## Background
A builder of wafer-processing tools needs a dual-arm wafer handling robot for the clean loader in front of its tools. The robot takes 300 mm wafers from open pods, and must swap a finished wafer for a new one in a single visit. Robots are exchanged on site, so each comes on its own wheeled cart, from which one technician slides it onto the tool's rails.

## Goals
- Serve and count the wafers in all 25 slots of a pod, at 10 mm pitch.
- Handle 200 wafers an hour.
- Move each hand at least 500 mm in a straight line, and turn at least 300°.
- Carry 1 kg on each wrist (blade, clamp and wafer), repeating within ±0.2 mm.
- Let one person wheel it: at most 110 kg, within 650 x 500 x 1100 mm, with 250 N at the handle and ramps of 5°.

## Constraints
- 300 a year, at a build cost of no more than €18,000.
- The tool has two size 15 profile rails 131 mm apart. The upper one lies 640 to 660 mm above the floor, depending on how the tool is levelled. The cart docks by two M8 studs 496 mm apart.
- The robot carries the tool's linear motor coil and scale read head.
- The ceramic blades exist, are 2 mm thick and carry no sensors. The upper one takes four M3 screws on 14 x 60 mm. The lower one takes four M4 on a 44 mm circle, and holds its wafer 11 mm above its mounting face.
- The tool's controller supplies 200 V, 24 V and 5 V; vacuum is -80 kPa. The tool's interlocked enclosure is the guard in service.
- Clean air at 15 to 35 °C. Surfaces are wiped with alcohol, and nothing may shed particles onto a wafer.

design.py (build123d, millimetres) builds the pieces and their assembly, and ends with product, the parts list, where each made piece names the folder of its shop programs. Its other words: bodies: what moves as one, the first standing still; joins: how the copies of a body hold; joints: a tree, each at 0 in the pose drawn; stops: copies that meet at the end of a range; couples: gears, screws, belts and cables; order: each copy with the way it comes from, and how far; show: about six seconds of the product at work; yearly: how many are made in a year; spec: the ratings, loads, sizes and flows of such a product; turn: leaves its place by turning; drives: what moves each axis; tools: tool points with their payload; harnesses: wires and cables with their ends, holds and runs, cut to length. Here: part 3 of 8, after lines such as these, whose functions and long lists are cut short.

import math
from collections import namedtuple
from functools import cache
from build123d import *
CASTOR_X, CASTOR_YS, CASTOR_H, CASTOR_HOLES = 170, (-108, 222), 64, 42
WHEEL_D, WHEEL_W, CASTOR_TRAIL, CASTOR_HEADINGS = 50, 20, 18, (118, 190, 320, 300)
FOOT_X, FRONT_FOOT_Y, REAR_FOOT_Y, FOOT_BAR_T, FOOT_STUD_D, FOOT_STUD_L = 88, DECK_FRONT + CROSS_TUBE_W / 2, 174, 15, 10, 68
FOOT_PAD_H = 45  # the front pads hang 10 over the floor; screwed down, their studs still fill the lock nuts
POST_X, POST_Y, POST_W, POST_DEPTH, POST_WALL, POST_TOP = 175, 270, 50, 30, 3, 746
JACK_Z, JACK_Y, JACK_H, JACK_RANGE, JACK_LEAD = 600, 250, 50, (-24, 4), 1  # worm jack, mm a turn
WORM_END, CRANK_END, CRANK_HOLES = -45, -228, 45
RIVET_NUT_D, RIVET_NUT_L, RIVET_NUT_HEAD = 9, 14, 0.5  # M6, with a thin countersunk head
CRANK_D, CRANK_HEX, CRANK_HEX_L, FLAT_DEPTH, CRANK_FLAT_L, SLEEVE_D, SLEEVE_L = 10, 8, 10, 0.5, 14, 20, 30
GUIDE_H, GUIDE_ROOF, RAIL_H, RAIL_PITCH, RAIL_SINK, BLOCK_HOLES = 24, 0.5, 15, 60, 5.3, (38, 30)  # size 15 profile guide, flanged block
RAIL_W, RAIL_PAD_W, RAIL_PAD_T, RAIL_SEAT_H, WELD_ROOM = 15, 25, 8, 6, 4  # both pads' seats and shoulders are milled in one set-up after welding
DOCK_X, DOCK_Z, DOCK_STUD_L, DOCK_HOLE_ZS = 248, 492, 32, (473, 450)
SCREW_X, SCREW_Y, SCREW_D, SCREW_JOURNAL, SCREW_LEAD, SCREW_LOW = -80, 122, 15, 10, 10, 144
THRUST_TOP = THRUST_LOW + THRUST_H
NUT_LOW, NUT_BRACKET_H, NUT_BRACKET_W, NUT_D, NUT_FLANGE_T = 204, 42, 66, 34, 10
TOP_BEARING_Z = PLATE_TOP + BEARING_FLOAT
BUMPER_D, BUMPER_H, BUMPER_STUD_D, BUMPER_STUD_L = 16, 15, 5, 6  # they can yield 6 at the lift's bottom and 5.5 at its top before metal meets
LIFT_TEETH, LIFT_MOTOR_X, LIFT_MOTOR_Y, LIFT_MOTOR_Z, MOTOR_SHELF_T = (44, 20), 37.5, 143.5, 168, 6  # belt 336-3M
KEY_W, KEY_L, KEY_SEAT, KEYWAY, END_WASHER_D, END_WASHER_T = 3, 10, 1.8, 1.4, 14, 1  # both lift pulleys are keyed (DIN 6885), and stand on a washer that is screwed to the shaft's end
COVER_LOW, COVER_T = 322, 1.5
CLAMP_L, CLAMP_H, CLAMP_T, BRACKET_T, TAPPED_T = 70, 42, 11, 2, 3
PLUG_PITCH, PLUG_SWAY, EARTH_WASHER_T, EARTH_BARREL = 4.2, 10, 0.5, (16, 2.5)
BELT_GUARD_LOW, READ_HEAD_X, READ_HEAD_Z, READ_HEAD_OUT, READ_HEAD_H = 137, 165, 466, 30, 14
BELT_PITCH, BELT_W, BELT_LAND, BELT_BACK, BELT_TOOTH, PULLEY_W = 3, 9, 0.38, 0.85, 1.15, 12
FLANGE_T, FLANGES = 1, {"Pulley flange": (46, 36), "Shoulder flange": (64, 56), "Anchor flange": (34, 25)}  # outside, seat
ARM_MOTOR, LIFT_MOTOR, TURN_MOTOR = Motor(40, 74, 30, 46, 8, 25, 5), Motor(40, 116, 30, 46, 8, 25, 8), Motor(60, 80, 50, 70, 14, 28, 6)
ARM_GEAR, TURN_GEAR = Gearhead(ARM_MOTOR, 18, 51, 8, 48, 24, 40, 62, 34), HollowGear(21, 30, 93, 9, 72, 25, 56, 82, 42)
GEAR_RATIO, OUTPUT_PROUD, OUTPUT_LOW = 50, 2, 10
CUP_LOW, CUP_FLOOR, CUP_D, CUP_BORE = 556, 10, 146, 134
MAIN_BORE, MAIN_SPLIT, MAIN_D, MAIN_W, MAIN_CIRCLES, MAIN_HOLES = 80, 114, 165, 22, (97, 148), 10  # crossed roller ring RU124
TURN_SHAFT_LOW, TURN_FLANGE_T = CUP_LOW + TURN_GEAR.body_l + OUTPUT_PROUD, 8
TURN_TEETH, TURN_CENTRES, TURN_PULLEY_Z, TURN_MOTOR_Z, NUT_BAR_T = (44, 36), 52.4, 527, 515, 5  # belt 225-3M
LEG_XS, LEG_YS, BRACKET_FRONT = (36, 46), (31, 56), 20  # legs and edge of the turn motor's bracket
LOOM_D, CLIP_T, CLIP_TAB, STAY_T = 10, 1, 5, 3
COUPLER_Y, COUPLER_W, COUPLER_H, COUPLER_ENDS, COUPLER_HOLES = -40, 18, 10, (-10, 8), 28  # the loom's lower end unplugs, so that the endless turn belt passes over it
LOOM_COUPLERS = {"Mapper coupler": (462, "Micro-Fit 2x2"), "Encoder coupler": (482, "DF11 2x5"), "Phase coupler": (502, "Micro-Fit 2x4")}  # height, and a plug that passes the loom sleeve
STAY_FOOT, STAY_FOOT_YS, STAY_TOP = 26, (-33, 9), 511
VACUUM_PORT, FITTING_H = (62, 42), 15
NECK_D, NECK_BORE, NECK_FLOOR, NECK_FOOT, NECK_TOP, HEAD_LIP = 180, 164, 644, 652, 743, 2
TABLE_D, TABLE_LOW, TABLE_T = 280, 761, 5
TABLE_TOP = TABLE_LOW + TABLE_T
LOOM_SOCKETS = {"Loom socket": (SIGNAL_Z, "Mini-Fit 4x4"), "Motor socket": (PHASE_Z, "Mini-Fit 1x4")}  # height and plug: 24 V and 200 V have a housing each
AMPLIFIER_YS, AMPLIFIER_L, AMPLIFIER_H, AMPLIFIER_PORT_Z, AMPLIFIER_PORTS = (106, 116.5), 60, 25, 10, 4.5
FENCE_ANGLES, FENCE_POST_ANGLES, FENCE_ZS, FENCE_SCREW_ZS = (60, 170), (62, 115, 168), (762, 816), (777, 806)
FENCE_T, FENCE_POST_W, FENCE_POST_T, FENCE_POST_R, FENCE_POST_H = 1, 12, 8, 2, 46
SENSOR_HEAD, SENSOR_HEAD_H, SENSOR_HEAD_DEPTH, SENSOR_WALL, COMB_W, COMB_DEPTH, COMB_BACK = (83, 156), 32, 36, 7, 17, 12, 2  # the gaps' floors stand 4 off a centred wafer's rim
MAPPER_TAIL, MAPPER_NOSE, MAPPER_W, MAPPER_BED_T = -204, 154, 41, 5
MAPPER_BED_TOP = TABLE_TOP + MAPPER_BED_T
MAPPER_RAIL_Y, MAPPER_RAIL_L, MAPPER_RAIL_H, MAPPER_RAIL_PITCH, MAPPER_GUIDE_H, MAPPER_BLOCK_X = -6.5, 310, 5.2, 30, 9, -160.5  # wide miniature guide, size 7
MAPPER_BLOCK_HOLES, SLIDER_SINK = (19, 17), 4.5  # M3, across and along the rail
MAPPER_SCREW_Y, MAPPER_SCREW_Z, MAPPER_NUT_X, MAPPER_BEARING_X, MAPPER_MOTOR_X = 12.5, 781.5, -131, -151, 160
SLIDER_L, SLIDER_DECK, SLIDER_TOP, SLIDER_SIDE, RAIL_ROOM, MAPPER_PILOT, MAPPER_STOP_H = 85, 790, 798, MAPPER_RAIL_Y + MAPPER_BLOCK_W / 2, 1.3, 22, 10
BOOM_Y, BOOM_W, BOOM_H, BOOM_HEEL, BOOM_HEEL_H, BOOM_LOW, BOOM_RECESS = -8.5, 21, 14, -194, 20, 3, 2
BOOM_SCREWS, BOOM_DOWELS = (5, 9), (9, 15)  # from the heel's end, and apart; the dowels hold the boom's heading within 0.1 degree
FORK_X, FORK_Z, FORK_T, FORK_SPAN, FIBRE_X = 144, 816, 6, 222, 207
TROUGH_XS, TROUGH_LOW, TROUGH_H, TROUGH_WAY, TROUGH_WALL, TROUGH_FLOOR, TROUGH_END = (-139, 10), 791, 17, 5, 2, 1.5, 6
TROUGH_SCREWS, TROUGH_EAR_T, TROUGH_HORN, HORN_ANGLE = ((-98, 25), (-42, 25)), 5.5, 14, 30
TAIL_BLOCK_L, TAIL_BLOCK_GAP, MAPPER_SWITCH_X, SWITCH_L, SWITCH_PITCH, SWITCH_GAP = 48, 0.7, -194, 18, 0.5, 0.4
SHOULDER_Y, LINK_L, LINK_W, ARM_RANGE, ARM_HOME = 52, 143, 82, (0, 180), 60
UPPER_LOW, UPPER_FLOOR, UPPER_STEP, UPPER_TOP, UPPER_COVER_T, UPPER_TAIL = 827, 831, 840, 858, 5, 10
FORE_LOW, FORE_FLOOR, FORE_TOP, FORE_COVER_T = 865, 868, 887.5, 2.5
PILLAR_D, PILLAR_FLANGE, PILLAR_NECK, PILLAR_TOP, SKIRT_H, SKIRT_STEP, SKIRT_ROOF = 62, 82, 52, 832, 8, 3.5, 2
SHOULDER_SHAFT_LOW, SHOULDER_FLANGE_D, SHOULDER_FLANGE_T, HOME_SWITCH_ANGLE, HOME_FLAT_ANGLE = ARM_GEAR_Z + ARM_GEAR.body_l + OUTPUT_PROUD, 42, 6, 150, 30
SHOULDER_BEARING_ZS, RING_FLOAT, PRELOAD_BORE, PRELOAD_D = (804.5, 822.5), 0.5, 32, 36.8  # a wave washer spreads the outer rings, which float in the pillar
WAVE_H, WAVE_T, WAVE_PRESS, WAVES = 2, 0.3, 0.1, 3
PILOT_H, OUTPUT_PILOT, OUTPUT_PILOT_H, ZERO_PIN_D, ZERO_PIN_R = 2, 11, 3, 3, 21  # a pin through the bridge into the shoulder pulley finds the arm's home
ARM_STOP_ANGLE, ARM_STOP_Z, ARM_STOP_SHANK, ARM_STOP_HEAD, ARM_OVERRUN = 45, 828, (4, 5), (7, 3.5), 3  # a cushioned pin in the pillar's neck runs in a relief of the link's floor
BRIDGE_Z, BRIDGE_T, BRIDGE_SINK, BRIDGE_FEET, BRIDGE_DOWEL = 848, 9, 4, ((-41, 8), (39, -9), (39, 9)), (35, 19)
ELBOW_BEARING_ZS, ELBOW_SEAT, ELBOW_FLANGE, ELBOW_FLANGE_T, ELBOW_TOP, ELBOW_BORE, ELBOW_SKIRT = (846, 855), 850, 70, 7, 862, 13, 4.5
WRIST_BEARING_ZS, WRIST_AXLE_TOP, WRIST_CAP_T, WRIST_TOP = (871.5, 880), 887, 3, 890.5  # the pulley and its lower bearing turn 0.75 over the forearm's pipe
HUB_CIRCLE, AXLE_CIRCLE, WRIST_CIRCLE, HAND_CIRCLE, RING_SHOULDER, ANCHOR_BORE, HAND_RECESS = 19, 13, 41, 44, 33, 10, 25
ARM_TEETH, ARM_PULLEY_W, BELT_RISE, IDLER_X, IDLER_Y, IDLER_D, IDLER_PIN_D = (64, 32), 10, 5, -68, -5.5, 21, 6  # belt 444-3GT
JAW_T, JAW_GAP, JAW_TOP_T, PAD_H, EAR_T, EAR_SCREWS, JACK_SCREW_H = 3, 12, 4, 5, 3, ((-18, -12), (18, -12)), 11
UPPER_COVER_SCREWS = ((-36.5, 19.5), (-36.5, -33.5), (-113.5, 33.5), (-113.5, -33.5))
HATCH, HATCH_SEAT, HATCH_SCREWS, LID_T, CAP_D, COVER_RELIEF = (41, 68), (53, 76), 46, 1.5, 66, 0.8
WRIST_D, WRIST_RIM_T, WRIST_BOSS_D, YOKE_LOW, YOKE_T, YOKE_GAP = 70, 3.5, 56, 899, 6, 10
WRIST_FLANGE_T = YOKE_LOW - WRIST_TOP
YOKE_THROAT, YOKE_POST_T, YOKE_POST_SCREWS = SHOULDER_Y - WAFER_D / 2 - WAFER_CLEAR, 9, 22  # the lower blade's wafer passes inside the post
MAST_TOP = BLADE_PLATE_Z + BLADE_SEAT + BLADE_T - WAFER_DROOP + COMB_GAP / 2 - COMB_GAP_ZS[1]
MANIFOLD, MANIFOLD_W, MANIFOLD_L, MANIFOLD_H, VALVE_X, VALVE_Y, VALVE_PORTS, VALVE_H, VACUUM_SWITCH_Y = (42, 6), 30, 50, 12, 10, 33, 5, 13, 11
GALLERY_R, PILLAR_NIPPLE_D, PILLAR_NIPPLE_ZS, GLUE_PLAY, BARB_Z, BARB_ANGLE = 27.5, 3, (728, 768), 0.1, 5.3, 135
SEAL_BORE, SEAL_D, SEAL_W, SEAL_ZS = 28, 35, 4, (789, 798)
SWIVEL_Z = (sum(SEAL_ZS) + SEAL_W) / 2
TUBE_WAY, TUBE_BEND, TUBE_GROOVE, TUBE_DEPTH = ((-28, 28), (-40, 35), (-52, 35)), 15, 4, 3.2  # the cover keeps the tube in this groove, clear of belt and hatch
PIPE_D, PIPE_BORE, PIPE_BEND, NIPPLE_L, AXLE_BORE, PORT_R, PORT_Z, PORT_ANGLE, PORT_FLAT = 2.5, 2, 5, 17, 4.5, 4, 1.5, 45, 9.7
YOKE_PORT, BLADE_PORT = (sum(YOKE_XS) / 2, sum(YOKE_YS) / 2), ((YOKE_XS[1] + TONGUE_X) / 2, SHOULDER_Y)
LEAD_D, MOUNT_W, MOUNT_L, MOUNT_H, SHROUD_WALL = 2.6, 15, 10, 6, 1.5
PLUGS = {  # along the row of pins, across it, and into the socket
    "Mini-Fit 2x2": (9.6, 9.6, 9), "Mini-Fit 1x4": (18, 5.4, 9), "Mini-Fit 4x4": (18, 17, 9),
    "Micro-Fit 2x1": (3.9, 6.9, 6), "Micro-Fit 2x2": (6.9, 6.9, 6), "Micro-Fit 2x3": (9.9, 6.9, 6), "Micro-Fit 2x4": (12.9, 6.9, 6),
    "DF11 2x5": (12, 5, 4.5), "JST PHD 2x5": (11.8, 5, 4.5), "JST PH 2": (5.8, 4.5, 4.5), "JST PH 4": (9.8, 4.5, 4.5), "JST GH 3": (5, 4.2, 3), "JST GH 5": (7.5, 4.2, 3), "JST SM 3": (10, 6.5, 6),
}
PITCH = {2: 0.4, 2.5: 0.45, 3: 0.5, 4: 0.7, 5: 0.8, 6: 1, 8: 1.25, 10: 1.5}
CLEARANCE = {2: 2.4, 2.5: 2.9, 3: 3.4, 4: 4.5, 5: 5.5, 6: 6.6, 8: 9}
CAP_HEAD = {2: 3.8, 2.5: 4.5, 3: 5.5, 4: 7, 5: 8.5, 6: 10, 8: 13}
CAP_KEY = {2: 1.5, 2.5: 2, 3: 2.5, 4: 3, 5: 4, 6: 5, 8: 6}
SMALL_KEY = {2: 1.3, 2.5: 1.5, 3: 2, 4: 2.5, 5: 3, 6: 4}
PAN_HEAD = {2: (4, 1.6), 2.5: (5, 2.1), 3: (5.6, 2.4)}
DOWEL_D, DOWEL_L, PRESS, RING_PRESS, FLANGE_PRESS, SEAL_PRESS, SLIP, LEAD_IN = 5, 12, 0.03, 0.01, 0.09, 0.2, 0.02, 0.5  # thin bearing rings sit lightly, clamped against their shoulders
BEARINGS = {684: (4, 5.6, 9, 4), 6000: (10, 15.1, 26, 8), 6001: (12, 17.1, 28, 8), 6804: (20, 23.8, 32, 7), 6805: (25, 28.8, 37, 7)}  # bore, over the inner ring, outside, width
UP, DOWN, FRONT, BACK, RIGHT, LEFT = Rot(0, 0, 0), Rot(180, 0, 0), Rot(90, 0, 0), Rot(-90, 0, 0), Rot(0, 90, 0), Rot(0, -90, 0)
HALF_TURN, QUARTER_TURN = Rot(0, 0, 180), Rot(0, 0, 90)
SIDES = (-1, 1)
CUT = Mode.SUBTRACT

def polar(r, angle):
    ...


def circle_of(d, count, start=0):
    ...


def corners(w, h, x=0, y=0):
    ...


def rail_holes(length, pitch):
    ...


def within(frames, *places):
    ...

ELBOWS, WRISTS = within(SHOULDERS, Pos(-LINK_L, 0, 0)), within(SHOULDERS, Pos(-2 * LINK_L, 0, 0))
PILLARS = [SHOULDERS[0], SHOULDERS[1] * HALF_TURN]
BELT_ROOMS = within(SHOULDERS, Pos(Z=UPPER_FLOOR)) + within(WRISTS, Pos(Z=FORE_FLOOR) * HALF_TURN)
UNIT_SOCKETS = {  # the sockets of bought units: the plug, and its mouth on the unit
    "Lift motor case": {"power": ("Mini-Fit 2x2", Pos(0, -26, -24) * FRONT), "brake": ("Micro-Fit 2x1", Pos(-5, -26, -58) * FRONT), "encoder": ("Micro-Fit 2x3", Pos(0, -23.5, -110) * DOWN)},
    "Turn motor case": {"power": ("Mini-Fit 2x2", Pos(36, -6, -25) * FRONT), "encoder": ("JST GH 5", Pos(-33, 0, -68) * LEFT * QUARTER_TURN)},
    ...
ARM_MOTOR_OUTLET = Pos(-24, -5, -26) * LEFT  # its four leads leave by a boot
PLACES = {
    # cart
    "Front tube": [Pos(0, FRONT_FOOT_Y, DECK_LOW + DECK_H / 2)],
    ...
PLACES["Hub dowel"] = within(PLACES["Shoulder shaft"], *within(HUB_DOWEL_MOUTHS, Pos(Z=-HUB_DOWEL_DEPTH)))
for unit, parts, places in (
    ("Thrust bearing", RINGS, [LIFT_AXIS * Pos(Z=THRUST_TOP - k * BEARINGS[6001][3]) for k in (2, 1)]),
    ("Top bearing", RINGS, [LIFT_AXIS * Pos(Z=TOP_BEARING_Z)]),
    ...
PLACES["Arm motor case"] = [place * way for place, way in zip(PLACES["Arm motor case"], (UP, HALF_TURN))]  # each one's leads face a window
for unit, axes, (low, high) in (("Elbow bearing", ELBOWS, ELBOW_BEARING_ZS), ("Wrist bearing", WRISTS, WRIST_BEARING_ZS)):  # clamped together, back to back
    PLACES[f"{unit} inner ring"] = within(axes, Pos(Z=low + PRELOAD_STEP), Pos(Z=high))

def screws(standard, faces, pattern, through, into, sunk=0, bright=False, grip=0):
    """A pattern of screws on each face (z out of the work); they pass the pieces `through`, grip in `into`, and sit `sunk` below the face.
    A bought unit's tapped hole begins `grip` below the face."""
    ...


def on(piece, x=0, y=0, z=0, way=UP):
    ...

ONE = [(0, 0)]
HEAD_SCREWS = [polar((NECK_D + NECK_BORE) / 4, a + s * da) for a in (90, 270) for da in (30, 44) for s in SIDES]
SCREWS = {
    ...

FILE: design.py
    "Turn motor screw": screws("ISO4762 M5x18", on("Turn motor case", z=-TURN_MOTOR.flange, way=DOWN), circle_of(TURN_MOTOR.circle, 4, 45), ["Turn motor case"], ["Nut bar"]),
    "Turn bracket screw": screws("ISO4762 M5x20", [Pos(Z=CUP_LOW + CUP_FLOOR)], corners(sum(LEG_XS), 10, 0, 41.5), ["Bearing housing"], ["Turn motor bracket"]),
    "Turn pulley set screw": screws("ISO4026 M4x5", within(on("Turn pulley") + on("Turn pulley", way=QUARTER_TURN), Pos(21, 0, PULLEY_W / 2) * RIGHT), ONE, [], ["Turn pulley"], 2),
    "Turn motor set screw": screws("ISO4026 M5x8", on("Turn motor pulley", 17, 0, PULLEY_W / 2, RIGHT), ONE, [], ["Turn motor pulley"], 2.5),
    "Turn sensor screw": screws("ISO7045 M3x8", on("Turn sensor", z=3), circle_of(19, 2, 90), ["Turn sensor"], ["Bearing housing"], bright=True),
    "Vane screw": screws("ISO7380 M3x8", on("Turn vane", 0, 12.5, -COVER_T, DOWN), circle_of(7, 2), ["Turn vane"], ["Turn shaft"], bright=True),
    "Fixed stay screw": screws("ISO7380 M4x10", on("Fixed loom stay", 8 - STAY_FOOT, sum(STAY_FOOT_YS) / 2, STAY_T), circle_of(26, 2, 90), ["Fixed loom stay"], ["Shelf"], bright=True),
    "Coupler screw": screws("ISO7380 M3x6", [face for name in LOOM_COUPLERS for face in on(name, z=2)], circle_of(COUPLER_HOLES, 2), [*LOOM_COUPLERS], ["Fixed loom stay"], bright=True),
    "Turning stay screw": screws("ISO7380 M3x8", on("Turning loom stay", 5.5, -19, -STAY_T, DOWN), circle_of(13, 2), ["Turning loom stay"], ["Turret head"], bright=True),
    "Turn shaft screw": screws("ISO4762 M4x16", on("Turn shaft", z=TURN_FLANGE_T), circle_of(TURN_GEAR.output_circle, 8), ["Turn shaft"], ["Turn gear output"], grip=TURN_FLANGE_T),
    # turret
    "Turret screw": screws("ISO4762 M5x35", [Pos(Z=NECK_FLOOR)], circle_of(MAIN_CIRCLES[0], MAIN_HOLES, 180 / MAIN_HOLES), ["Turret", "Main bearing inner ring", "Main bearing shim"], ["Turn shaft"], 6.5),
    "Turret head screw": screws("ISO4762 M4x25", [Pos(Z=TABLE_LOW)], HEAD_SCREWS, ["Turret head"], ["Turret"], 4.5),
    "Manifold screw": screws("ISO4762 M3x14", on("Manifold", z=MANIFOLD_H), [(-VALVE_X / 2, 16), (0, MANIFOLD_L - 6)], ["Manifold"], ["Turret"], 3.2, True),
    "Manifold plug": screws("ISO4026 M3x3", on("Manifold", MANIFOLD_W / 2, VALVE_Y + VALVE_PORTS / 2, MANIFOLD_H / 2, RIGHT), ONE, [], ["Manifold"], 0.5, True),
    "Valve screw": screws("ISO7045 M2x16", on("Grip valve", z=VALVE_H), [(-3, -6), (3, 6)], ["Grip valve"], ["Manifold"], bright=True),
    "Amplifier screw": screws("ISO7045 M3x8", on("Fibre amplifier", z=3), circle_of(AMPLIFIER_L + 8, 2), ["Fibre amplifier"], ["Turntable", "Mapper boom"]),
    "Table clip screw": screws("ISO7380 M3x6", on("Table clip", z=CLIP_T), ONE, ["Table clip"], ["Turntable"]),
    "Trough screw": screws("ISO4762 M3x35", [Pos(Z=TROUGH_LOW + TROUGH_EAR_T)], TROUGH_SCREWS, ["Fibre trough"], ["Turntable"]),
    "Arm gear screw": screws("ISO4762 M4x16", on("Arm gear case", z=-ARM_GEAR.flange_t, way=DOWN), circle_of(ARM_GEAR.circle, 4, 45), ["Arm gear case"], ["Turret head"], bright=True),
    "Arm motor screw": screws("ISO4762 M4x12", on("Arm motor case", z=-ARM_MOTOR.flange, way=DOWN), circle_of(ARM_MOTOR.circle, 2, 45), ["Arm motor case"], ["Arm gear case"], bright=True, grip=ARM_MOTOR.flange),
    "Loom bracket screw": screws("ISO4762 M3x8", on("Loom bracket", 0, -13, -TAPPED_T, DOWN), circle_of(20, 2), ["Loom bracket"], ["Turret head"], bright=True),
    "Loom socket screw": screws("ISO7045 M3x5", on("Loom socket", z=2) + on("Motor socket", z=2), circle_of(28, 2), [*LOOM_SOCKETS], ["Loom bracket"], bright=True),
    "Turntable screw": screws("ISO10642 M5x16", [Pos(Z=TABLE_TOP)], corners(164, 70), ["Turntable"], ["Turret head"]),
    "Fence post screw": screws("ISO10642 M3x10", on("Fence post", -7, 0, -TABLE_T, DOWN), ONE, ["Turntable"], ["Fence post"]),
    "Fence screw": screws("ISO7380 M3x6", [face for z in FENCE_SCREW_ZS for face in on("Fence post", FENCE_T, 0, z - TABLE_TOP, RIGHT)], ONE, ["Fence"], ["Fence post"]),
    "Mast screw": screws("ISO10642 M4x16", on("Sensor mast", z=-TABLE_T, way=DOWN), circle_of(30, 2, 90), ["Turntable"], ["Sensor mast"]),
    "Mast cover screw": screws("ISO7380 M3x6", on("Mast cover", z=FENCE_T), corners(54, 20, 73), ["Mast cover"], ["Sensor mast"]),
    "Sensor head screw": screws("ISO4762 M4x25", on("Sensor mast", z=MAST_TOP + SENSOR_HEAD_H - TABLE_TOP), circle_of(24, 2, 90), ["Sensor head"], ["Sensor mast"], 15),
    "Sensor cover screw": screws("ISO7380 M3x6", on("Sensor head cover", 72, SENSOR_HEAD_H / 2, way=DOWN), circle_of(18, 2, 90), ["Sensor head cover"], ["Sensor head"]),
    "Comb screw": screws("ISO4762 M2.5x12", on("Sensor comb", z=-SENSOR_WALL, way=DOWN), [(6, -5), (12, -27)], ["Sensor head"], ["Sensor comb"]),
    "Target screw": screws("ISO4762 M3x6", on("Target bracket", z=BRACKET_T), [(-50, 11), (-41, 11)], ["Target bracket"], ["Turntable"]),
    # mapper
    "Mapper bed screw": screws("ISO10642 M4x10", [Pos(Z=MAPPER_BED_TOP)], [(s * x, 12) for s in SIDES for x in (108, 130)], ["Mapper bed"], ["Turntable"]),
    "Mapper rail screw": screws("ISO4762 M3x6", on("Mapper rail", z=MAPPER_RAIL_H), rail_holes(MAPPER_RAIL_L, MAPPER_RAIL_PITCH), ["Mapper rail"], ["Mapper bed"], 3.2),
    "Slider screw": screws("ISO4762 M3x8", [Pos(MAPPER_BLOCK_X, MAPPER_RAIL_Y, SLIDER_DECK) * QUARTER_TURN], corners(*MAPPER_BLOCK_HOLES), ["Mapper slider"], ["Mapper block"], SLIDER_SINK, grip=SLIDER_DECK - MAPPER_BED_TOP - MAPPER_GUIDE_H),
    "Tail block screw": screws("ISO10642 M3x10", on("Mapper tail block", z=-MAPPER_BED_T, way=DOWN), [(-14, 0), (-32, 0)], ["Mapper bed"], ["Mapper tail block"]),
    "Mapper bracket screw": screws("ISO4762 M4x14", on("Mapper motor bracket", z=MAPPER_STOP_H), [(-10, MAPPER_RAIL_Y), (-22, MAPPER_RAIL_Y)], ["Mapper motor bracket"], ["Mapper bed"]),
    "Mapper motor screw": screws("ISO4762 M2.5x6", on("Mapper motor case", z=MAPPER_MOTOR_X - MAPPER_NOSE), [(11.5, 11.5), (11.5, -11.5), (-11.5, 11.5)], ["Mapper motor bracket"], ["Mapper motor case"], 3, grip=MAPPER_MOTOR_X - MAPPER_NOSE),
    "Boom screw": screws("ISO4762 M4x25", on("Mapper boom", BOOM_SCREWS[0], 0, BOOM_HEEL_H), circle_of(BOOM_SCREWS[1], 2, 90), ["Mapper boom"], ["Mapper slider"], 4.5),
    "Fork screw": screws("ISO10642 M4x14", on("Mapper fork", 9, BOOM_Y, FORK_T), circle_of(12, 2, 90), ["Mapper fork"], ["Mapper boom"]),
    "Fibre head screw": screws("ISO7045 M2x6", on("Fibre head", 5, 0, 3), circle_of(6, 2, 90), ["Fibre head"], ["Mapper fork"], bright=True),
    "Shield screw": screws("ISO7380 M3x6", on("Mapper shield", 0, -10, COVER_T), circle_of(50, 2), ["Mapper shield"], ["Turntable"]),
    # arms
    "Pillar screw": screws("ISO4762 M4x12", on("Shoulder pillar", z=TABLE_T), [polar(36, a) for a in (25, 155, 205, 335)], ["Shoulder pillar"], ["Turret head"]),
    "Pillar plug": screws("ISO4026 M2.5x2.5", within(PILLARS, Pos(0, PILLAR_D / 2, SWIVEL_Z) * BACK), ONE, [], ["Shoulder pillar"]),
    "Shoulder shaft screw": screws("ISO4762 M3x12", on("Shoulder shaft", z=SHOULDER_FLANGE_T), circle_of(ARM_GEAR.output_circle, 6), ["Shoulder shaft"], ["Arm gear output"], bright=True, grip=SHOULDER_FLANGE_T),
    "Shoulder pulley screw": screws("ISO4762 M3x16", on("Shoulder pulley", z=ARM_PULLEY_W + FLANGE_T), circle_of(44.5, 4), ["Shoulder pulley"], ["Shoulder pillar"], 4, True),
    "Bridge hub screw": screws("ISO4762 M3x10", on("Drive bridge", z=BRIDGE_T - BRIDGE_SINK), circle_of(HUB_CIRCLE, 6, BARB_ANGLE + 30), ["Drive bridge"], ["Shoulder shaft"], bright=True),
    "Bridge foot screw": screws("ISO4762 M4x10", on("Drive bridge", z=BRIDGE_T), BRIDGE_FEET, ["Drive bridge"], ["Upper link"], BRIDGE_SINK, True),
    "Elbow axle screw": screws("ISO10642 M3x8", within(ELBOWS, Pos(Z=UPPER_LOW) * DOWN), circle_of(AXLE_CIRCLE, 4), ["Upper link"], ["Elbow axle"]),
    "Elbow housing screw": screws("ISO4762 M3x10", within(ELBOWS, Pos(Z=ELBOW_SEAT + ELBOW_FLANGE_T)), [polar(30, a) for a in (70, 145, 215, 290)], ["Elbow housing"], ["Upper link"], 3, True),
    "Elbow hub screw": screws("ISO4762 M3x10", within(ELBOWS, Pos(Z=FORE_FLOOR)), circle_of(HUB_CIRCLE, 6), ["Forearm"], ["Elbow shaft"], bright=True),
    "Anchor set screw": screws("ISO4026 M4x6", on("Anchor pulley", -15, 0, ARM_PULLEY_W / 2, LEFT), ONE, [], ["Anchor pulley"], 4.5),
    "Wrist axle screw": screws("ISO10642 M3x10", within(WRISTS, Pos(Z=FORE_LOW) * DOWN), circle_of(AXLE_CIRCLE, 4), ["Forearm"], ["Wrist axle"]),
    "Wrist cap screw": screws("ISO10642 M3x8", on("Wrist cap", z=WRIST_CAP_T), circle_of(AXLE_CIRCLE, 2, 45), ["Wrist cap"], ["Wrist axle"], bright=True),
    "Tensioner screw": screws("ISO4762 M3x8", on("Tensioner", z=PAD_H + EAR_T), EAR_SCREWS, [], ["Upper link", "Forearm"], bright=True),
    "Tensioner top screw": screws("ISO4762 M3x8", on("Tensioner top", z=JAW_TOP_T), [(-8, -14.5), (8, -14.5)], ["Tensioner top"], ["Tensioner"], 3, True),
    "Belt jack screw": screws("ISO4026 M3x14", within(BELT_ROOMS, Pos(IDLER_X, -LINK_W / 2, JACK_SCREW_H) * FRONT), ONE, [], ["Upper link", "Forearm"], LINK_W / 2 + IDLER_Y - 35, True),
    "Upper cover screw": screws("ISO4762 M3x8", on("Upper link cover", z=UPPER_COVER_T), UPPER_COVER_SCREWS, ["Upper link cover"], ["Upper link"], 3.2),
    "Lid screw": screws("ISO10642 M2x5", on("Hatch lid", z=LID_T), circle_of(HATCH_SCREWS, 2), ["Hatch lid"], ["Upper link cover"]),
    "Shoulder cap screw": screws("ISO10642 M2x5", on("Shoulder cap", z=LID_T), circle_of(58, 2, 90), ["Shoulder cap"], ["Upper link cover"]),
    "Forearm cover screw": screws("ISO10642 M3x8", on("Forearm cover", z=FORE_COVER_T), [(33, 0), *corners(92, 73, -66), (-169, -26), (-169, 26)], ["Forearm cover"], ["Forearm"]),
    "Wrist flange screw": screws("ISO10642 M3x16", on("Lower wrist flange", z=WRIST_FLANGE_T), circle_of(WRIST_CIRCLE, 4, 45), ["Lower wrist flange"], ["Wrist pulley"]),
    "Yoke screw": screws("ISO4762 M3x20", on("Yoke plate", z=YOKE_T), circle_of(WRIST_CIRCLE, 4, 45), ["Yoke plate", "Upper wrist flange"], ["Wrist pulley"], 3.2),
    "Blade plate screw": screws("ISO10642 M3x14", on("Blade plate", *YOKE_PORT, YOKE_T), circle_of(YOKE_POST_SCREWS, 2), ["Blade plate"], ["Yoke plate"]),
}

# Each dowel is pressed into the first piece and slips into the second
DOWELS = {"Head dowel": ("Back plate", "Head block"), "Thrust dowel": ("Back plate", "Thrust block"), "Body dowel": ("Shelf", "Housing"),
          "Turret dowel": ("Turret head", "Turret"), "Table dowel": ("Turret head", "Turntable"), "Bridge dowel": ("Upper link", "Drive bridge")}

# ---------------------------------------------------------------- features


def outline(points, origin=(0, 0)):
    """A face through corners (x, y) or (x, y, radius), measured from origin."""
    spots, runs = [Vector(p[0] - origin[0], p[1] - origin[1]) for p in points], []
    for k, (corner, point) in enumerate(zip(spots, points)):
        if len(point) < 3 or not point[2]:
            runs.append([corner])
            continue
        a, b = (spots[k - 1] - corner).normalized(), (spots[(k + 1) % len(spots)] - corner).normalized()
        half = math.acos(a.dot(b)) / 2
        reach, crown = point[2] / math.tan(half), point[2] / math.sin(half) - point[2]
        runs.append([corner + a * reach, corner + (a + b).normalized() * crown, corner + b * reach])
    edges = []
    for run, following in zip(runs, runs[1:] + runs[:1]):
        if len(run) == 3:
            edges.append(Edge.make_three_point_arc(*run))
        if (following[0] - run[-1]).length > 1e-6:
            edges.append(Edge.make_line(run[-1], following[0]))
    return Face(Wire(edges))


def rounded(w, h, r=0, x=0, y=0):
    return outline([(x + i * w / 2, y + j * h / 2, r) for i, j in ((-1, -1), (1, -1), (1, 1), (-1, 1))])


def polygon(flats, sides, r=0, start=0):
    return outline([(*p, r) for p in circle_of(flats / math.cos(math.pi / sides), sides, start)])


def folded(path, t):
    """The section of sheet bent square along a path; the metal lies to the path's left, with one thickness as inside radius."""
    ways = [(Vector(b) - Vector(a)).normalized() for a, b in zip(path, path[1:])]
    near, far = [], []
    for point, a, b in zip(path, ways[:1] + ways, ways + ways[-1:]):
        turn = round(a.cross(b).Z)
        shift = Vector(0, 0, t).cross(a + b if turn else a)
        near.append((*point, {0: 0, 1: 2 * t, -1: t}[turn]))
        far.append((point[0] + shift.X, point[1] + shift.Y, {0: 0, 1: t, -1: 2 * t}[turn]))
    return outline(near + far[::-1])


def channel(points, width):
    """The track of a cutter along a path."""
    return Face(Wire.make_polygon(points, close=False).offset_2d(width / 2))


def eased(points, radius=TUBE_BEND):
    """A path with bends that a fibre or a small tube can follow."""
    with BuildLine(mode=Mode.PRIVATE) as way:
        FilletPolyline(*points, radius=radius)
    return way.wire()


def prism(sketch, start, end, plane=Plane.XY, mode=Mode.ADD):
    extrude(plane.offset(start) * sketch, amount=end - start, dir=plane.z_dir, mode=mode)


def block(xs, ys, zs, mode=Mode.ADD):
    with Locations((sum(xs) / 2, sum(ys) / 2, sum(zs) / 2)):
        Box(*(abs(b - a) for a, b in (xs, ys, zs)), mode=mode)


def turned(z, *steps, mode=Mode.ADD):
    """A body of revolution from z upward, in steps (diameter, length) or tapers (diameter, length, end diameter)."""
    profile = [(0, z)]
    for d, length, *end in steps:
        profile += [(d / 2, z), ((end[0] if end else d) / 2, z + length)]
        z += length
    revolve(Plane.XZ * outline([*dict.fromkeys(profile), (0, z)]), Axis.Z, mode=mode)


def bored(z, *steps):
    turned(z, *steps, mode=CUT)


def spigot(d, length):
    """The steps of a pilot that points down into a bore of this size."""
    return (d - SLIP - 2 * LEAD_IN, LEAD_IN, d - SLIP), (d - SLIP, length - LEAD_IN)


def seat_below(d, depth):
    """The steps of a bore with its lead-in at the lower end."""
    return (d + 2 * LEAD_IN, LEAD_IN, d), (d, depth - LEAD_IN)


def seat_above(d, depth):
    """The steps of a bore with its lead-in at the upper end."""
    return (d, depth - LEAD_IN), (d, LEAD_IN, d + 2 * LEAD_IN)


def pins(d, start, end, points=ONE, plane=Plane.XY, mode=Mode.ADD):
    with Locations(*(plane.location * Pos(x, y, (start + end) / 2) for x, y in points)):
        Cylinder(d / 2, abs(end - start), mode=mode)


def holes(d, start, end, points=ONE, plane=Plane.XY):
    pins(d, start, end, points, plane, CUT)


def pin_hole(d, depth, mouth):
    """A blind reamed hole that ends in its drill's point."""
    with Locations(mouth * Pos(Z=-depth)):
        Cylinder(d / 2, depth, align=(Align.CENTER, Align.CENTER, Align.MIN), mode=CUT)
        Cone(0, d / 2, 0.29 * d, align=(Align.CENTER, Align.CENTER, Align.MAX), mode=CUT)


def box_tube(w, h, wall, start, end, plane=Plane.XY):
    prism(rounded(w, h, wall + 1), start, end, plane)
    prism(rounded(w - 2 * wall, h - 2 * wall, 1), start, end, plane, CUT)


def round_tube(d, wall, start, end, plane=Plane.XY):
    pins(d, start, end, plane=plane)
    holes(d - 2 * wall, start, end, plane=plane)


def mitre(corner, keep):
    split(bisect_by=Plane(corner, z_dir=keep), keep=Keep.TOP)


def break_rim(part, size, end=-1):
    chamfer(part.faces().sort_by(Axis.Z)[end].outer_wire().edges(), size)


def tap_depth(row):
    return row.length + 2 * PITCH[row.d]


def seats_in(piece, row):
    """The seats of a row of screws in the piece's own coordinates."""
    return [PLACES[piece][0].inverse() * seat for seat in row.seats]


def screw_holes(part, piece):
    """The tapped holes, clearance holes, counterbores and countersinks of all the screws that meet a piece."""
    room = part.part.bounding_box()
    below, above = (Align.CENTER, Align.CENTER, Align.MAX), (Align.CENTER, Align.CENTER, Align.MIN)
    for row in SCREWS.values():
        if piece not in row.through + row.into:
            continue
        shanks = [(seat, seat.position, (seat * Pos(Z=-row.length)).position) for seat in seats_in(piece, row)]
        seats = [seat for seat, head, tip in shanks if all(min(a, b) <= high and max(a, b) >= low for a, b, low, high in zip(head, tip, room.min, room.max))]
        if not seats:
            continue
        if piece in row.into:
            drilled = tap_depth(row) + 0.4 * row.d + 0.8  # a hole goes through where its drill would leave a thin floor
            depths = [tap_depth(row) if part.part.solid().is_inside((seat * Pos(Z=-drilled)).position) else drilled for seat in seats]
            for depth in set(depths):
                with Locations(*(seat * Pos(Z=row.sunk) for seat, own in zip(seats, depths) if own == depth)):
                    Cylinder(row.d / 2, row.sunk + depth, align=below, mode=CUT)
            continue
        with Locations(*seats):
            Cylinder(CLEARANCE[row.d] / 2, row.length, align=below, mode=CUT)
            if row.kind == "ISO10642":
                Cone(row.d / 2, 1.12 * row.d, 0.62 * row.d, align=below, mode=CUT)
            elif row.sunk:
                Cylinder(CAP_HEAD[row.d] / 2 + 0.5, row.sunk, align=above, mode=CUT)


def dowel_holes(piece):
    for dowel, (pressed, slipped) in DOWELS.items():
        for place in within([PLACES[piece][0].inverse()], *PLACES[dowel]):
            if piece == pressed:
                holes(DOWEL_D - PRESS, 0, DOWEL_L, plane=Plane(place))
            elif piece == slipped:
                holes(DOWEL_D + SLIP, 0, DOWEL_L + 1, plane=Plane(place))


def plug_cavity(plug, mouth):
    w, h, depth = PLUGS[plug]
    prism(rounded(w + 0.2, h + 0.2), -depth, 0, Plane(mouth), CUT)


def unit_sockets(piece):
    for plug, mouth in UNIT_SOCKETS[piece].values():
        w, h, depth = (size + 2 * SHROUD_WALL for size in PLUGS[plug])
        prism(rounded(w, h, 1), -depth, 0, Plane(mouth))
        plug_cavity(plug, mouth)


# ---------------------------------------------------------------- toothed belts


def pitch_radius(teeth):
    return teeth * BELT_PITCH / (2 * math.pi)


# Wheels anticlockwise as (x, y, pitch radius); the idler bears on the belt's back
ARM_WHEELS = ((0, 0, pitch_radius(ARM_TEETH[0])), (-LINK_L, 0, pitch_radius(ARM_TEETH[1])), (IDLER_X, IDLER_Y, -IDLER_D / 2 - BELT_BACK))
LIFT_WHEELS = ((0, 0, pitch_radius(LIFT_TEETH[0])), (LIFT_MOTOR_X - SCREW_X, LIFT_MOTOR_Y - SCREW_Y, pitch_radius(LIFT_TEETH[1])))
TURN_WHEELS = ((0, 0, pitch_radius(TURN_TEETH[0])), (0, TURN_CENTRES, pitch_radius(TURN_TEETH[1])))
Wrap = namedtuple("Wrap", "start x y r heading arc span")


@cache
def belt_run(wheels):
    """Each wheel's wrap with the free span after it, and the belt's pitch length."""
    spans = []
    for (ax, ay, ar), (bx, by, br) in zip(wheels, wheels[1:] + wheels[:1]):
        apart = math.hypot(bx - ax, by - ay)
        spans.append((math.atan2(by - ay, bx - ax) + math.asin((ar - br) / apart), math.sqrt(apart**2 - (ar - br) ** 2)))
    wraps, length = [], 0
    for k, (x, y, r) in enumerate(wheels):
        arc = abs(r) * ((math.copysign(1, r) * (spans[k][0] - spans[k - 1][0])) % math.tau)
        wraps.append(Wrap(length, x, y, r, spans[k - 1][0], arc, spans[k][1]))
        length += arc + spans[k][1]
    return wraps, length


def belt_point(wheels, along, outward=0):
    wraps, length = belt_run(wheels)
    wrap = [w for w in wraps if w.start <= along % length][-1]
    gone = along % length - wrap.start
    heading, free, r = wrap.heading + min(gone, wrap.arc) / wrap.r, max(gone - wrap.arc, 0), wrap.r + outward
    return Vector(wrap.x + r * math.sin(heading) + free * math.cos(heading), wrap.y - r * math.cos(heading) + free * math.sin(heading))


def belt_teeth(wheels):
    length = belt_run(wheels)[1]
    count = round(length / BELT_PITCH)
    return [k * length / count for k in range(count)]


def toothed_belt(wheels):
    back, face = [], []
    for wrap in belt_run(wheels)[0]:
        points = [belt_point(wheels, wrap.start + s, BELT_BACK) for s in (0, wrap.arc / 2, wrap.arc, wrap.arc + wrap.span)]
        back += [Edge.make_three_point_arc(*points[:3]), Edge.make_line(*points[2:])]
    for tooth in belt_teeth(wheels):
        face += [belt_point(wheels, tooth + s, -BELT_LAND - h) for s, h in ((-0.85, 0), (-0.45, BELT_TOOTH), (0.45, BELT_TOOTH), (0.85, 0))]
    with BuildPart() as belt:
        prism(Face(Wire(back)), 0, BELT_W)
        prism(Face(Wire.make_polygon(face)), 0, BELT_W, mode=CUT)
    return belt.part


def toothed_rim(wheels, index, height):
    """A pulley's rim, with its grooves under the belt's teeth."""
    wrap = belt_run(wheels)[0][index]
    tooth = belt_point(wheels, min(belt_teeth(wheels), key=lambda s: abs(s - wrap.start - wrap.arc / 2)))
    start = math.degrees(math.atan2(tooth.Y - wrap.y, tooth.X - wrap.x))
    tip, count = wrap.r - BELT_LAND, round(math.tau * wrap.r / BELT_PITCH)
    groove = outline([(tip + 0.2, -1.1), (tip + 0.2, 1.1), (tip - 3.3, 0, 0.85)])
    pins(2 * tip, 0, height)
    prism(Sketch([Rot(0, 0, start + 360 * k / count) * groove for k in range(count)]), 0, height, mode=CUT)

# ---------------------------------------------------------------- standard parts and bought units


@cache
def make_screw(kind, d, length):
    with BuildPart() as screw:
        tip = (0.77 * d, 0.12 * d, d)
        if kind == "ISO10642":
            turned(-length, tip, (d, length - 0.74 * d), (d, 0.62 * d, 2.24 * d))
            prism(polygon(SMALL_KEY[d], 6), -0.44 * d, 0, mode=CUT)
        elif kind == "ISO4026":
            turned(-length, tip, (d, length - 0.12 * d))
            prism(polygon(d / 2, 6), -0.5 * d, 0, mode=CUT)
        elif kind == "ISO4762":
            turned(-length, tip, (d, length - 0.12 * d), (CAP_HEAD[d], 0.9 * d), (CAP_HEAD[d], 0.1 * d, 0.9 * CAP_HEAD[d]))
            prism(polygon(CAP_KEY[d], 6), 0.45 * d, d, mode=CUT)
        elif kind == "ISO7380":
            turned(-length, tip, (d, length - 0.12 * d), (1.9 * d, 0.08 * d), (1.9 * d, 0.14 * d, 1.73 * d), (1.73 * d, 0.33 * d, 0.8 * d))
            prism(polygon(SMALL_KEY[d], 6), 0.22 * d, d, mode=CUT)
        else:
            head, h = PAN_HEAD[d]
            turned(-length, tip, (d, length - 0.12 * d), (head, 0.45 * h), (head, 0.55 * h, 0.58 * head))
            for w, across in ((d, 0.25 * d), (0.25 * d, d)):
                prism(rounded(w, across), 0.4 * h, h, mode=CUT)
    return screw.part


def make_nut(d, flats, height):
    with BuildPart() as nut:
        prism(polygon(flats, 6), 0, height)
        turned(0, (flats - 0.1, 1, 1.17 * flats), (1.17 * flats, height - 2), (1.17 * flats, 1, flats - 0.1), mode=Mode.INTERSECT)
        holes(d, 0, height)
    return nut.part


def make_ring(bore, outside, height):
    with BuildPart() as ring:
        with BuildSketch():
            Circle(outside / 2)
            Circle(bore / 2, mode=CUT)
        extrude(amount=height)
    return ring.part


def make_dowel(d, length):
    with BuildPart() as dowel:
        turned(0, (d - 0.6, 0.3, d), (d, length - 0.6), (d, 0.3, d - 0.6))
    return dowel.part


def make_inner_ring(number):
    bore, split_d, _, width = BEARINGS[number]
    return make_ring(bore, split_d, width)


def make_outer_ring(number):
    _, split_d, outside, width = BEARINGS[number]
    return make_ring(split_d + 0.1, outside, width)


def rail_section(w, h, play=0, roof=0):
    """A profile rail across, with a ball track in each flank."""
    half = [(w / 2, 0), (w / 2, 0.5 * h), (w / 2 - 0.1 * h, 0.6 * h), (w / 2 - 0.1 * h, 0.7 * h), (w / 2, 0.8 * h), (w / 2, h + max(play, roof))]
    return outline([(x + play, z) for x, z in half] + [(-x - play, z) for x, z in reversed(half)])


def make_rail(piece, length, w=RAIL_W, h=RAIL_H):
    with BuildPart() as rail:
        prism(rail_section(w, h), -length / 2, length / 2, Plane.XZ)
        screw_holes(rail, piece)
    return rail.part


def make_guide_block(piece):
    with BuildPart() as guide:
        block((-17, 17), (-28.5, 28.5), (4, GUIDE_H - 1))
        block((-23.5, 23.5), (-19.5, 19.5), (13, GUIDE_H))
        pins(4.5, -33, -28.5, [(0, 19.5)], Plane.XZ)  # grease nipple on the end wiper
        prism(rail_section(RAIL_W, RAIL_H, 0.04, GUIDE_ROOF), -30, 30, Plane.XZ, CUT)  # it bears in the ball tracks, clear of the rail's top
        screw_holes(guide, piece)
    return guide.part


def motor_flange(motor):
    return rounded(motor.frame, motor.frame, motor.frame / 10)


def make_motor_case(piece, motor):
    with BuildPart() as case:
        prism(motor_flange(motor), -motor.length + 20, 0)
        prism(rounded(motor.frame - 2, motor.frame - 2, 8), -motor.length, -motor.length + 20)  # encoder cap
        for x, y in circle_of(motor.circle + 8, 4, 45):
            prism(rounded(15, 15, 4, x, y), -motor.length, -motor.flange, mode=CUT)  # room for the screws
        pins(motor.pilot, 0, 2.5)
        bored(-45.1, (motor.frame / 2 + 0.1, 35.2), (motor.shaft + 0.1, 13))
        unit_sockets(piece)
        if motor == ARM_MOTOR:
            pins(7, -5, 0, plane=Plane(ARM_MOTOR_OUTLET))
        screw_holes(case, piece)
    return case.part


def make_motor_shaft(motor):
    with BuildPart() as shaft:
        turned(-45, (motor.frame / 2, 35), (motor.shaft, 10 + motor.shaft_l))
        block((motor.shaft / 2 - 0.5, motor.shaft), (-5, 5), (5, motor.shaft_l), CUT)
    return shaft.part


def key_plan():
    return rounded(KEY_L, KEY_W, KEY_W / 2)


def make_pulley_key():
    with BuildPart() as key:
        prism(key_plan(), 0, KEY_W)
    return key.part


def key_seat(shaft, k):
    prism(key_plan(), 0, KEY_W, Plane(PLACES[shaft][0].inverse() * PLACES["Pulley key"][k]), CUT)


def make_lift_motor_shaft():
    plain = make_motor_shaft(LIFT_MOTOR)
    with BuildPart() as shaft:
        add(plain)
        key_seat("Lift motor shaft", 1)
        screw_holes(shaft, "Lift motor shaft")
    return shaft.part


def make_gear_case(piece, gear):
    low = -gear.flange_t - gear.adaptor
    with BuildPart() as case:
        pins(gear.body, 0, gear.body_l)
        prism(rounded(gear.flange, gear.flange, 3.5), -gear.flange_t, 0)
        prism(motor_flange(gear.motor), low, -gear.flange_t)
        bored(low, (gear.motor.pilot, 3), (gear.motor.shaft + 4, 1.9), (gear.motor.frame / 2 + 0.1, OUTPUT_LOW - low - 5), (gear.output + 4.1, 6.2), (gear.output + 0.1, gear.body_l))
        screw_holes(case, piece)
    return case.part


def make_gear_input(gear):
    low, shaft = 5 - gear.flange_t - gear.adaptor, gear.motor.shaft
    with BuildPart() as hub:
        pins(gear.motor.frame / 2, low, OUTPUT_LOW - 0.2)
        with BuildSketch(Plane.XY.offset(low)):
            Circle(shaft / 2)
            with Locations((shaft - 0.5, 0)):
                Rectangle(shaft, shaft, mode=CUT)
        extrude(amount=gear.motor.shaft_l - 4, mode=CUT)
    return hub.part


def make_gear_output(piece, gear):
    with BuildPart() as output:
        turned(OUTPUT_LOW, (gear.output + 4, 6), (gear.output, gear.body_l + OUTPUT_PROUD - OUTPUT_LOW - 6))
        holes(OUTPUT_PILOT, gear.body_l - OUTPUT_PILOT_H, gear.body_l + OUTPUT_PROUD)
        screw_holes(output, piece)
    return output.part


def make_hollow_gear_case(gear):
    with BuildPart() as case:
        turned(-gear.flange_t, (gear.flange, gear.flange_t), (gear.body, gear.body_l))
        bored(-gear.flange_t, (gear.shaft + 0.1, gear.flange_t - 0.1), (gear.shaft + 10.1, OUTPUT_LOW), (gear.output + 6.1, 6.2), (gear.output + 0.1, gear.body_l))
        screw_holes(case, "Turn gear case")
    return case.part


def make_hollow_gear_input(gear):
    low = TURN_PULLEY_Z - FLANGE_T - CUP_LOW
    with BuildPart() as shaft:
        turned(low, (gear.shaft, -low), (gear.shaft + 10, OUTPUT_LOW - 0.2))
        Hole(gear.hollow / 2)
        with BuildSketch(Plane.XY.offset(low + 2)):  # flats for the set screws
            with PolarLocations(gear.shaft / 2, 2, angular_range=180):
                Rectangle(4 * FLAT_DEPTH, gear.shaft / 2)
        extrude(amount=PULLEY_W - 2, mode=CUT)
    return shaft.part


def make_hollow_gear_output(gear):
    solid = make_gear_output("Turn gear output", gear)
    with BuildPart() as output:
        add(solid)
        Hole(gear.hollow / 2)
    return output.part


def make_castor_plate():
    with BuildPart() as plate:
        prism(rounded(56, 56, 5), -2.5, 0)
        turned(-13.3, (14, 1.2), (10, 4.2), (44, 5.4))
        screw_holes(plate, "Castor plate")
    return plate.part


def make_castor_fork():
    axle_z, inside = WHEEL_D / 2 - CASTOR_H, WHEEL_W / 2 + 1
    with BuildPart() as fork:
        pins(46, -12, -8)
        cheek = outline([(-19, -10), (-22, -32, 14), (-4, axle_z - 8, 14), (CASTOR_TRAIL + 11, axle_z - 8, 7), (12, -22, 10), (14, -10)])
        for s in SIDES:
            prism(cheek, s * inside, s * (inside + 2.5), Plane.XZ)
            pins(12, s * (inside + 2.5), s * (inside + 5), [(CASTOR_TRAIL, axle_z)], Plane.XZ)
        pins(8, -inside, inside, [(CASTOR_TRAIL, axle_z)], Plane.XZ)
        prism(outline([(-16, -11), (-20, -11), (-24, -26), (-30, -36), (-27.5, -37.5), (-20, -27)]), -inside, inside, Plane.XZ)  # brake pedal
        holes(10.1, -12, -8)
    return fork.part


def make_castor_wheel():
    with BuildPart() as wheel:
        Cylinder(WHEEL_D / 2, WHEEL_W)
        fillet(wheel.edges().filter_by(GeomType.CIRCLE), 4)
        Cylinder(8, WHEEL_W + 1.8)
        Hole(4.05)
    return wheel.part


def make_rubber_foot():
    with BuildPart() as foot:
        turned(-FOOT_PAD_H, (40, 10, 62), (62, 16, 76), (80, FOOT_PAD_H - 26), (FOOT_STUD_D, FOOT_STUD_L))
        prism(polygon(5, 6), FOOT_STUD_L - 5, FOOT_STUD_L, mode=CUT)
    return foot.part


def make_jack_case():
    worm = [(POST_Y - JACK_Y, 0)]
    with BuildPart() as case:
        prism(rounded(50, 53, 4, 0, 8.5), -JACK_H / 2, JACK_H / 2)
        prism(rounded(76, 53, 4, 0, 8.5), -JACK_H / 2, 6 - JACK_H / 2)
        holes(14.1, -JACK_H, JACK_H)
        holes(25.8, -15.1, 15.1, worm, Plane.YZ)
        holes(10.1, -25, 22.1, worm, Plane.YZ)
        screw_holes(case, "Jack case")
    return case.part


def make_jack_worm():
    with BuildPart() as worm:
        turned(-22, (10, 7), (25.6, 30), (10, -WORM_END - 15))
        block((4.5, 5), (-5, 5), (-WORM_END - 14, -WORM_END), CUT)
    return worm.part


def make_jack_spindle():
    with BuildPart() as spindle:
        turned(-72, (14, 72), (10, 16))
    return spindle.part


def rivet_nut_body(mode=Mode.ADD, place=Pos()):
    with Locations(place * Pos(Z=-RIVET_NUT_HEAD / 2)):
        Cone(RIVET_NUT_D / 2, RIVET_NUT_D / 2 + RIVET_NUT_HEAD, RIVET_NUT_HEAD, mode=mode)
    pins(RIVET_NUT_D, -RIVET_NUT_L, 0, plane=Plane(place), mode=mode)


def make_rivet_nut():
    with BuildPart() as nut:
        rivet_nut_body()
        Hole(3)
    return nut.part


def make_crank_bearing_case():
    with BuildPart() as case:
        prism(outline([(39, 0, 6.5), (0, 21, 17), (-39, 0, 6.5), (0, -21, 17)]), 0, 5.5)
        turned(5.5, (34, 6, 31))
        bored(0, (16.1, 1.9), (22.1, 8.2), (16.1, 0.4), (26, 2))
        screw_holes(case, "Crank bearing case")
    return case.part


def make_crank_bearing_insert():
    with BuildPart() as insert:
        turned(2, (22, 8), (16, 6))
        holes(10, 0, 16)
    return insert.part


def make_docking_stud():
    with BuildPart() as stud:
        prism(polygon(14, 6), 0, 23)
        pins(8, -DOCK_STUD_L, 0)
    return stud.part


def make_traverse_coil():
    with BuildPart() as coil:
        prism(rounded(360, 56, 3), 0, 36)
        screw_holes(coil, "Traverse coil")
    return coil.part


def make_ball_screw():
    with BuildPart() as screw:
        turned(0, (SCREW_JOURNAL, PULLEY_W + FLANGE_T), (12, THRUST_TOP - SCREW_LOW - PULLEY_W - FLANGE_T), (SCREW_D, TOP_BEARING_Z - THRUST_TOP),
               (SCREW_JOURNAL, BEARINGS[6000][3]), (9.6, 1.1), (SCREW_JOURNAL, 1.5))
        block((-5, 5), (4.5, 5), (0, PULLEY_W - 1), CUT)
        key_seat("Ball screw", 0)
        screw_holes(screw, "Ball screw")
    return screw.part


def make_ball_nut():
    with BuildPart() as nut:
        with BuildSketch(Plane.XY.offset(NUT_BRACKET_H)):
            Circle(28.5)
            Rectangle(57, NUT_D + 2, mode=Mode.INTERSECT)
        extrude(amount=NUT_FLANGE_T)
        pins(NUT_D, 0, NUT_BRACKET_H)
        holes(SCREW_D + 0.1, 0, NUT_BRACKET_H + NUT_FLANGE_T)
        screw_holes(nut, "Ball nut")
    return nut.part


def make_lock_nut():
    with BuildPart() as nut:
        with BuildSketch():
            Circle(11)
            Circle(6, mode=CUT)
            with PolarLocations(11, 4):
                Rectangle(4, 3, mode=CUT)
        extrude(amount=5.4)
    return nut.part


def make_bumper():
    with BuildPart() as bumper:
        turned(-BUMPER_STUD_L, (BUMPER_STUD_D, BUMPER_STUD_L), (BUMPER_D, BUMPER_H))
    return bumper.part


def make_arm_stop_pin():
    (d, length), head = ARM_STOP_SHANK, ARM_STOP_HEAD
    with BuildPart() as pin:
        turned(-length, (d - 0.6, 0.3, d), (d, length - 0.3), head)
    return pin.part


def make_slot_sensor(piece):
    with BuildPart() as sensor:
        prism(rounded(9, 26, 3), 0, 3)
        prism(rounded(13, 7), 0, 22)
        prism(rounded(5, 7), 13, 22, mode=CUT)
        screw_holes(sensor, piece)
    return sensor.part


def make_scale_converter():
    with BuildPart() as converter:
        block((0, 43), (0, 25), (-51, 51))
        fillet(converter.edges().filter_by(Axis.Y), 2)
        unit_sockets("Scale converter")
        screw_holes(converter, "Scale converter")
    return converter.part


def make_read_head():
    with BuildPart() as head:
        prism(rounded(36, 14, 2), 0, READ_HEAD_H)
        prism(rounded(16, 6, 1, 0, READ_HEAD_H / 2), -7, -6.5, Plane.XZ, CUT)  # window toward the host's scale
        screw_holes(head, "Read head")
    return head.part


def make_p_clip(piece, bore):
    r = bore / 2 + CLIP_T
    back = -CLIP_TAB - 2 * r
    with BuildPart() as clip:
        prism(outline([(CLIP_TAB, 0), (CLIP_TAB, CLIP_T), (-CLIP_TAB, CLIP_T), (-CLIP_TAB, 2 * r, r), (back, 2 * r, r), (back, 0, r)]), -CLIP_TAB, CLIP_TAB, Plane.XZ)
        holes(bore, -CLIP_TAB, CLIP_TAB, [(back + r, r)], Plane.XZ)
        screw_holes(clip, piece)
    return clip.part


def make_tie_mount():
    """A saddle: the tie passes under its two bridges, over the screw's head."""
    with BuildPart() as mount:
        prism(rounded(MOUNT_W, MOUNT_L, 1), 0, MOUNT_H)
        block((-MOUNT_W, MOUNT_W), (-2.5, 2.5), (MOUNT_H - 2.3, MOUNT_H - 1), CUT)
        holes(6.5, COVER_T, MOUNT_H)
        screw_holes(mount, "Tie mount")
    return mount.part


def make_grommet(d, wall):
    with BuildPart() as grommet:
        turned(-1.5, (d, 1.5, d + 2), (d, wall), (d + 4, 1.5))
        Hole(d / 2 - 2)
    return grommet.part


def make_push_fitting(tube):
    with BuildPart() as fitting:
        prism(polygon(8, 6), 0, 7)
        turned(-3.5, (5, 3.5), (7.8, FITTING_H - 2), (6, 1), (7.8, 1))
        bored(-3.5, (2.5, 6.5), (tube, FITTING_H))
    return fitting.part


def make_barb_elbow():
    with BuildPart() as elbow:
        prism(polygon(8, 6), 0, 3.5)
        turned(-4, (6, 4), (7.8, 8))
        pins(2.8, 0, 9, [(0, BARB_Z)], Plane.YZ)
        holes(2.5, -4, BARB_Z + 1.2)
        holes(PIPE_BORE, 0, 9, [(0, BARB_Z)], Plane.YZ)
    return elbow.part


def make_grip_valve():
    with BuildPart() as valve:
        prism(rounded(10, 30, 0.5), 0, VALVE_H)
        unit_sockets("Grip valve")
        holes(PIPE_BORE, 0, 3, circle_of(VALVE_PORTS, 2, 90))
        screw_holes(valve, "Grip valve")
    return valve.part


def make_vacuum_switch():
    with BuildPart() as switch:
        prism(polygon(8, 6), 0, 3)
        turned(-3.5, (5, 6.5), (9, 7))
        unit_sockets("Vacuum switch")
        holes(PIPE_BORE, -3.5, 2)
    return switch.part


def make_home_switch():
    with BuildPart() as switch:
        turned(0, (4.4, 0.3, 5), (5, SWITCH_L - 0.3), (3.5, 1))
    return switch.part


def make_fibre_amplifier():
    half = AMPLIFIER_L / 2
    with BuildPart() as amplifier:
        prism(rounded(AMPLIFIER_L + 16, 10, 2), 0, 3)
        prism(outline([(-half, 0), (half, 0), (half, AMPLIFIER_H, 2), (-half, AMPLIFIER_H, 4)]), -5, 5, Plane.XZ)
        holes(2.2, half - 6, half, circle_of(AMPLIFIER_PORTS, 2, 90), Plane.YZ.shift_origin((0, 0, AMPLIFIER_PORT_Z)))
        unit_sockets("Fibre amplifier")
        screw_holes(amplifier, "Fibre amplifier")
    return amplifier.part


def make_shaft_seal():
    """The lip points up, toward the air."""
    inner, outer = SEAL_BORE / 2, (SEAL_D + SEAL_PRESS) / 2
    with BuildPart() as seal:
        revolve(Plane.XZ * outline([(inner + 0.6, 0), (outer, 0), (outer, SEAL_W), (outer - 1.2, SEAL_W), (outer - 1.2, 1.2), (inner + 1.3, 1.2), (inner + 0.6, 3.6), (inner - 0.15, 3)]), Axis.Z)
    return seal.part


def make_o_ring(bore, cord):
    with BuildPart() as ring:
        Torus((bore + cord) / 2, cord / 2)
    return ring.part


def make_wave_washer():
    rise = (WAVE_H - WAVE_T) / 2 + WAVE_PRESS
    rims = [Edge.make_spline([Vector(*polar(d / 2, a), rise * math.cos(math.radians(WAVES * a)) - WAVE_T / 2) for a in range(0, 360, 15)], periodic=True) for d in (PRELOAD_BORE, PRELOAD_D)]
    with BuildPart() as washer:
        extrude(Face.make_surface_from_curves(*rims), amount=WAVE_T, dir=(0, 0, 1))
    return washer.part


def make_earth_washer():
    with BuildPart() as washer:
        with BuildSketch():
            Circle(4)
            Circle(2.15, mode=CUT)
            with PolarLocations(4, 10):
                Rectangle(2, 0.6, mode=CUT)
        extrude(amount=EARTH_WASHER_T)
    return washer.part


def make_earth_terminal():
    end, rise = EARTH_BARREL
    with BuildPart() as terminal:
        prism(outline([(-4.5, -4.5, 4.5), (5, -4.5), (9, -2), (end, -2), (end, 2), (9, 2), (5, 4.5), (-4.5, 4.5, 4.5)]), 0, 1)
        pins(4.5, 9, end, [(0, rise)], Plane.YZ)
        screw_holes(terminal, "Earth terminal")
    return terminal.part


def make_scale_plug():
    with BuildPart() as plug:
        prism(rounded(18, 32, 2), 0, 12)
        pins(11, 16, 50, [(0, 6)], Plane.XZ)
        screw_holes(plug, "Scale plug")
    return plug.part
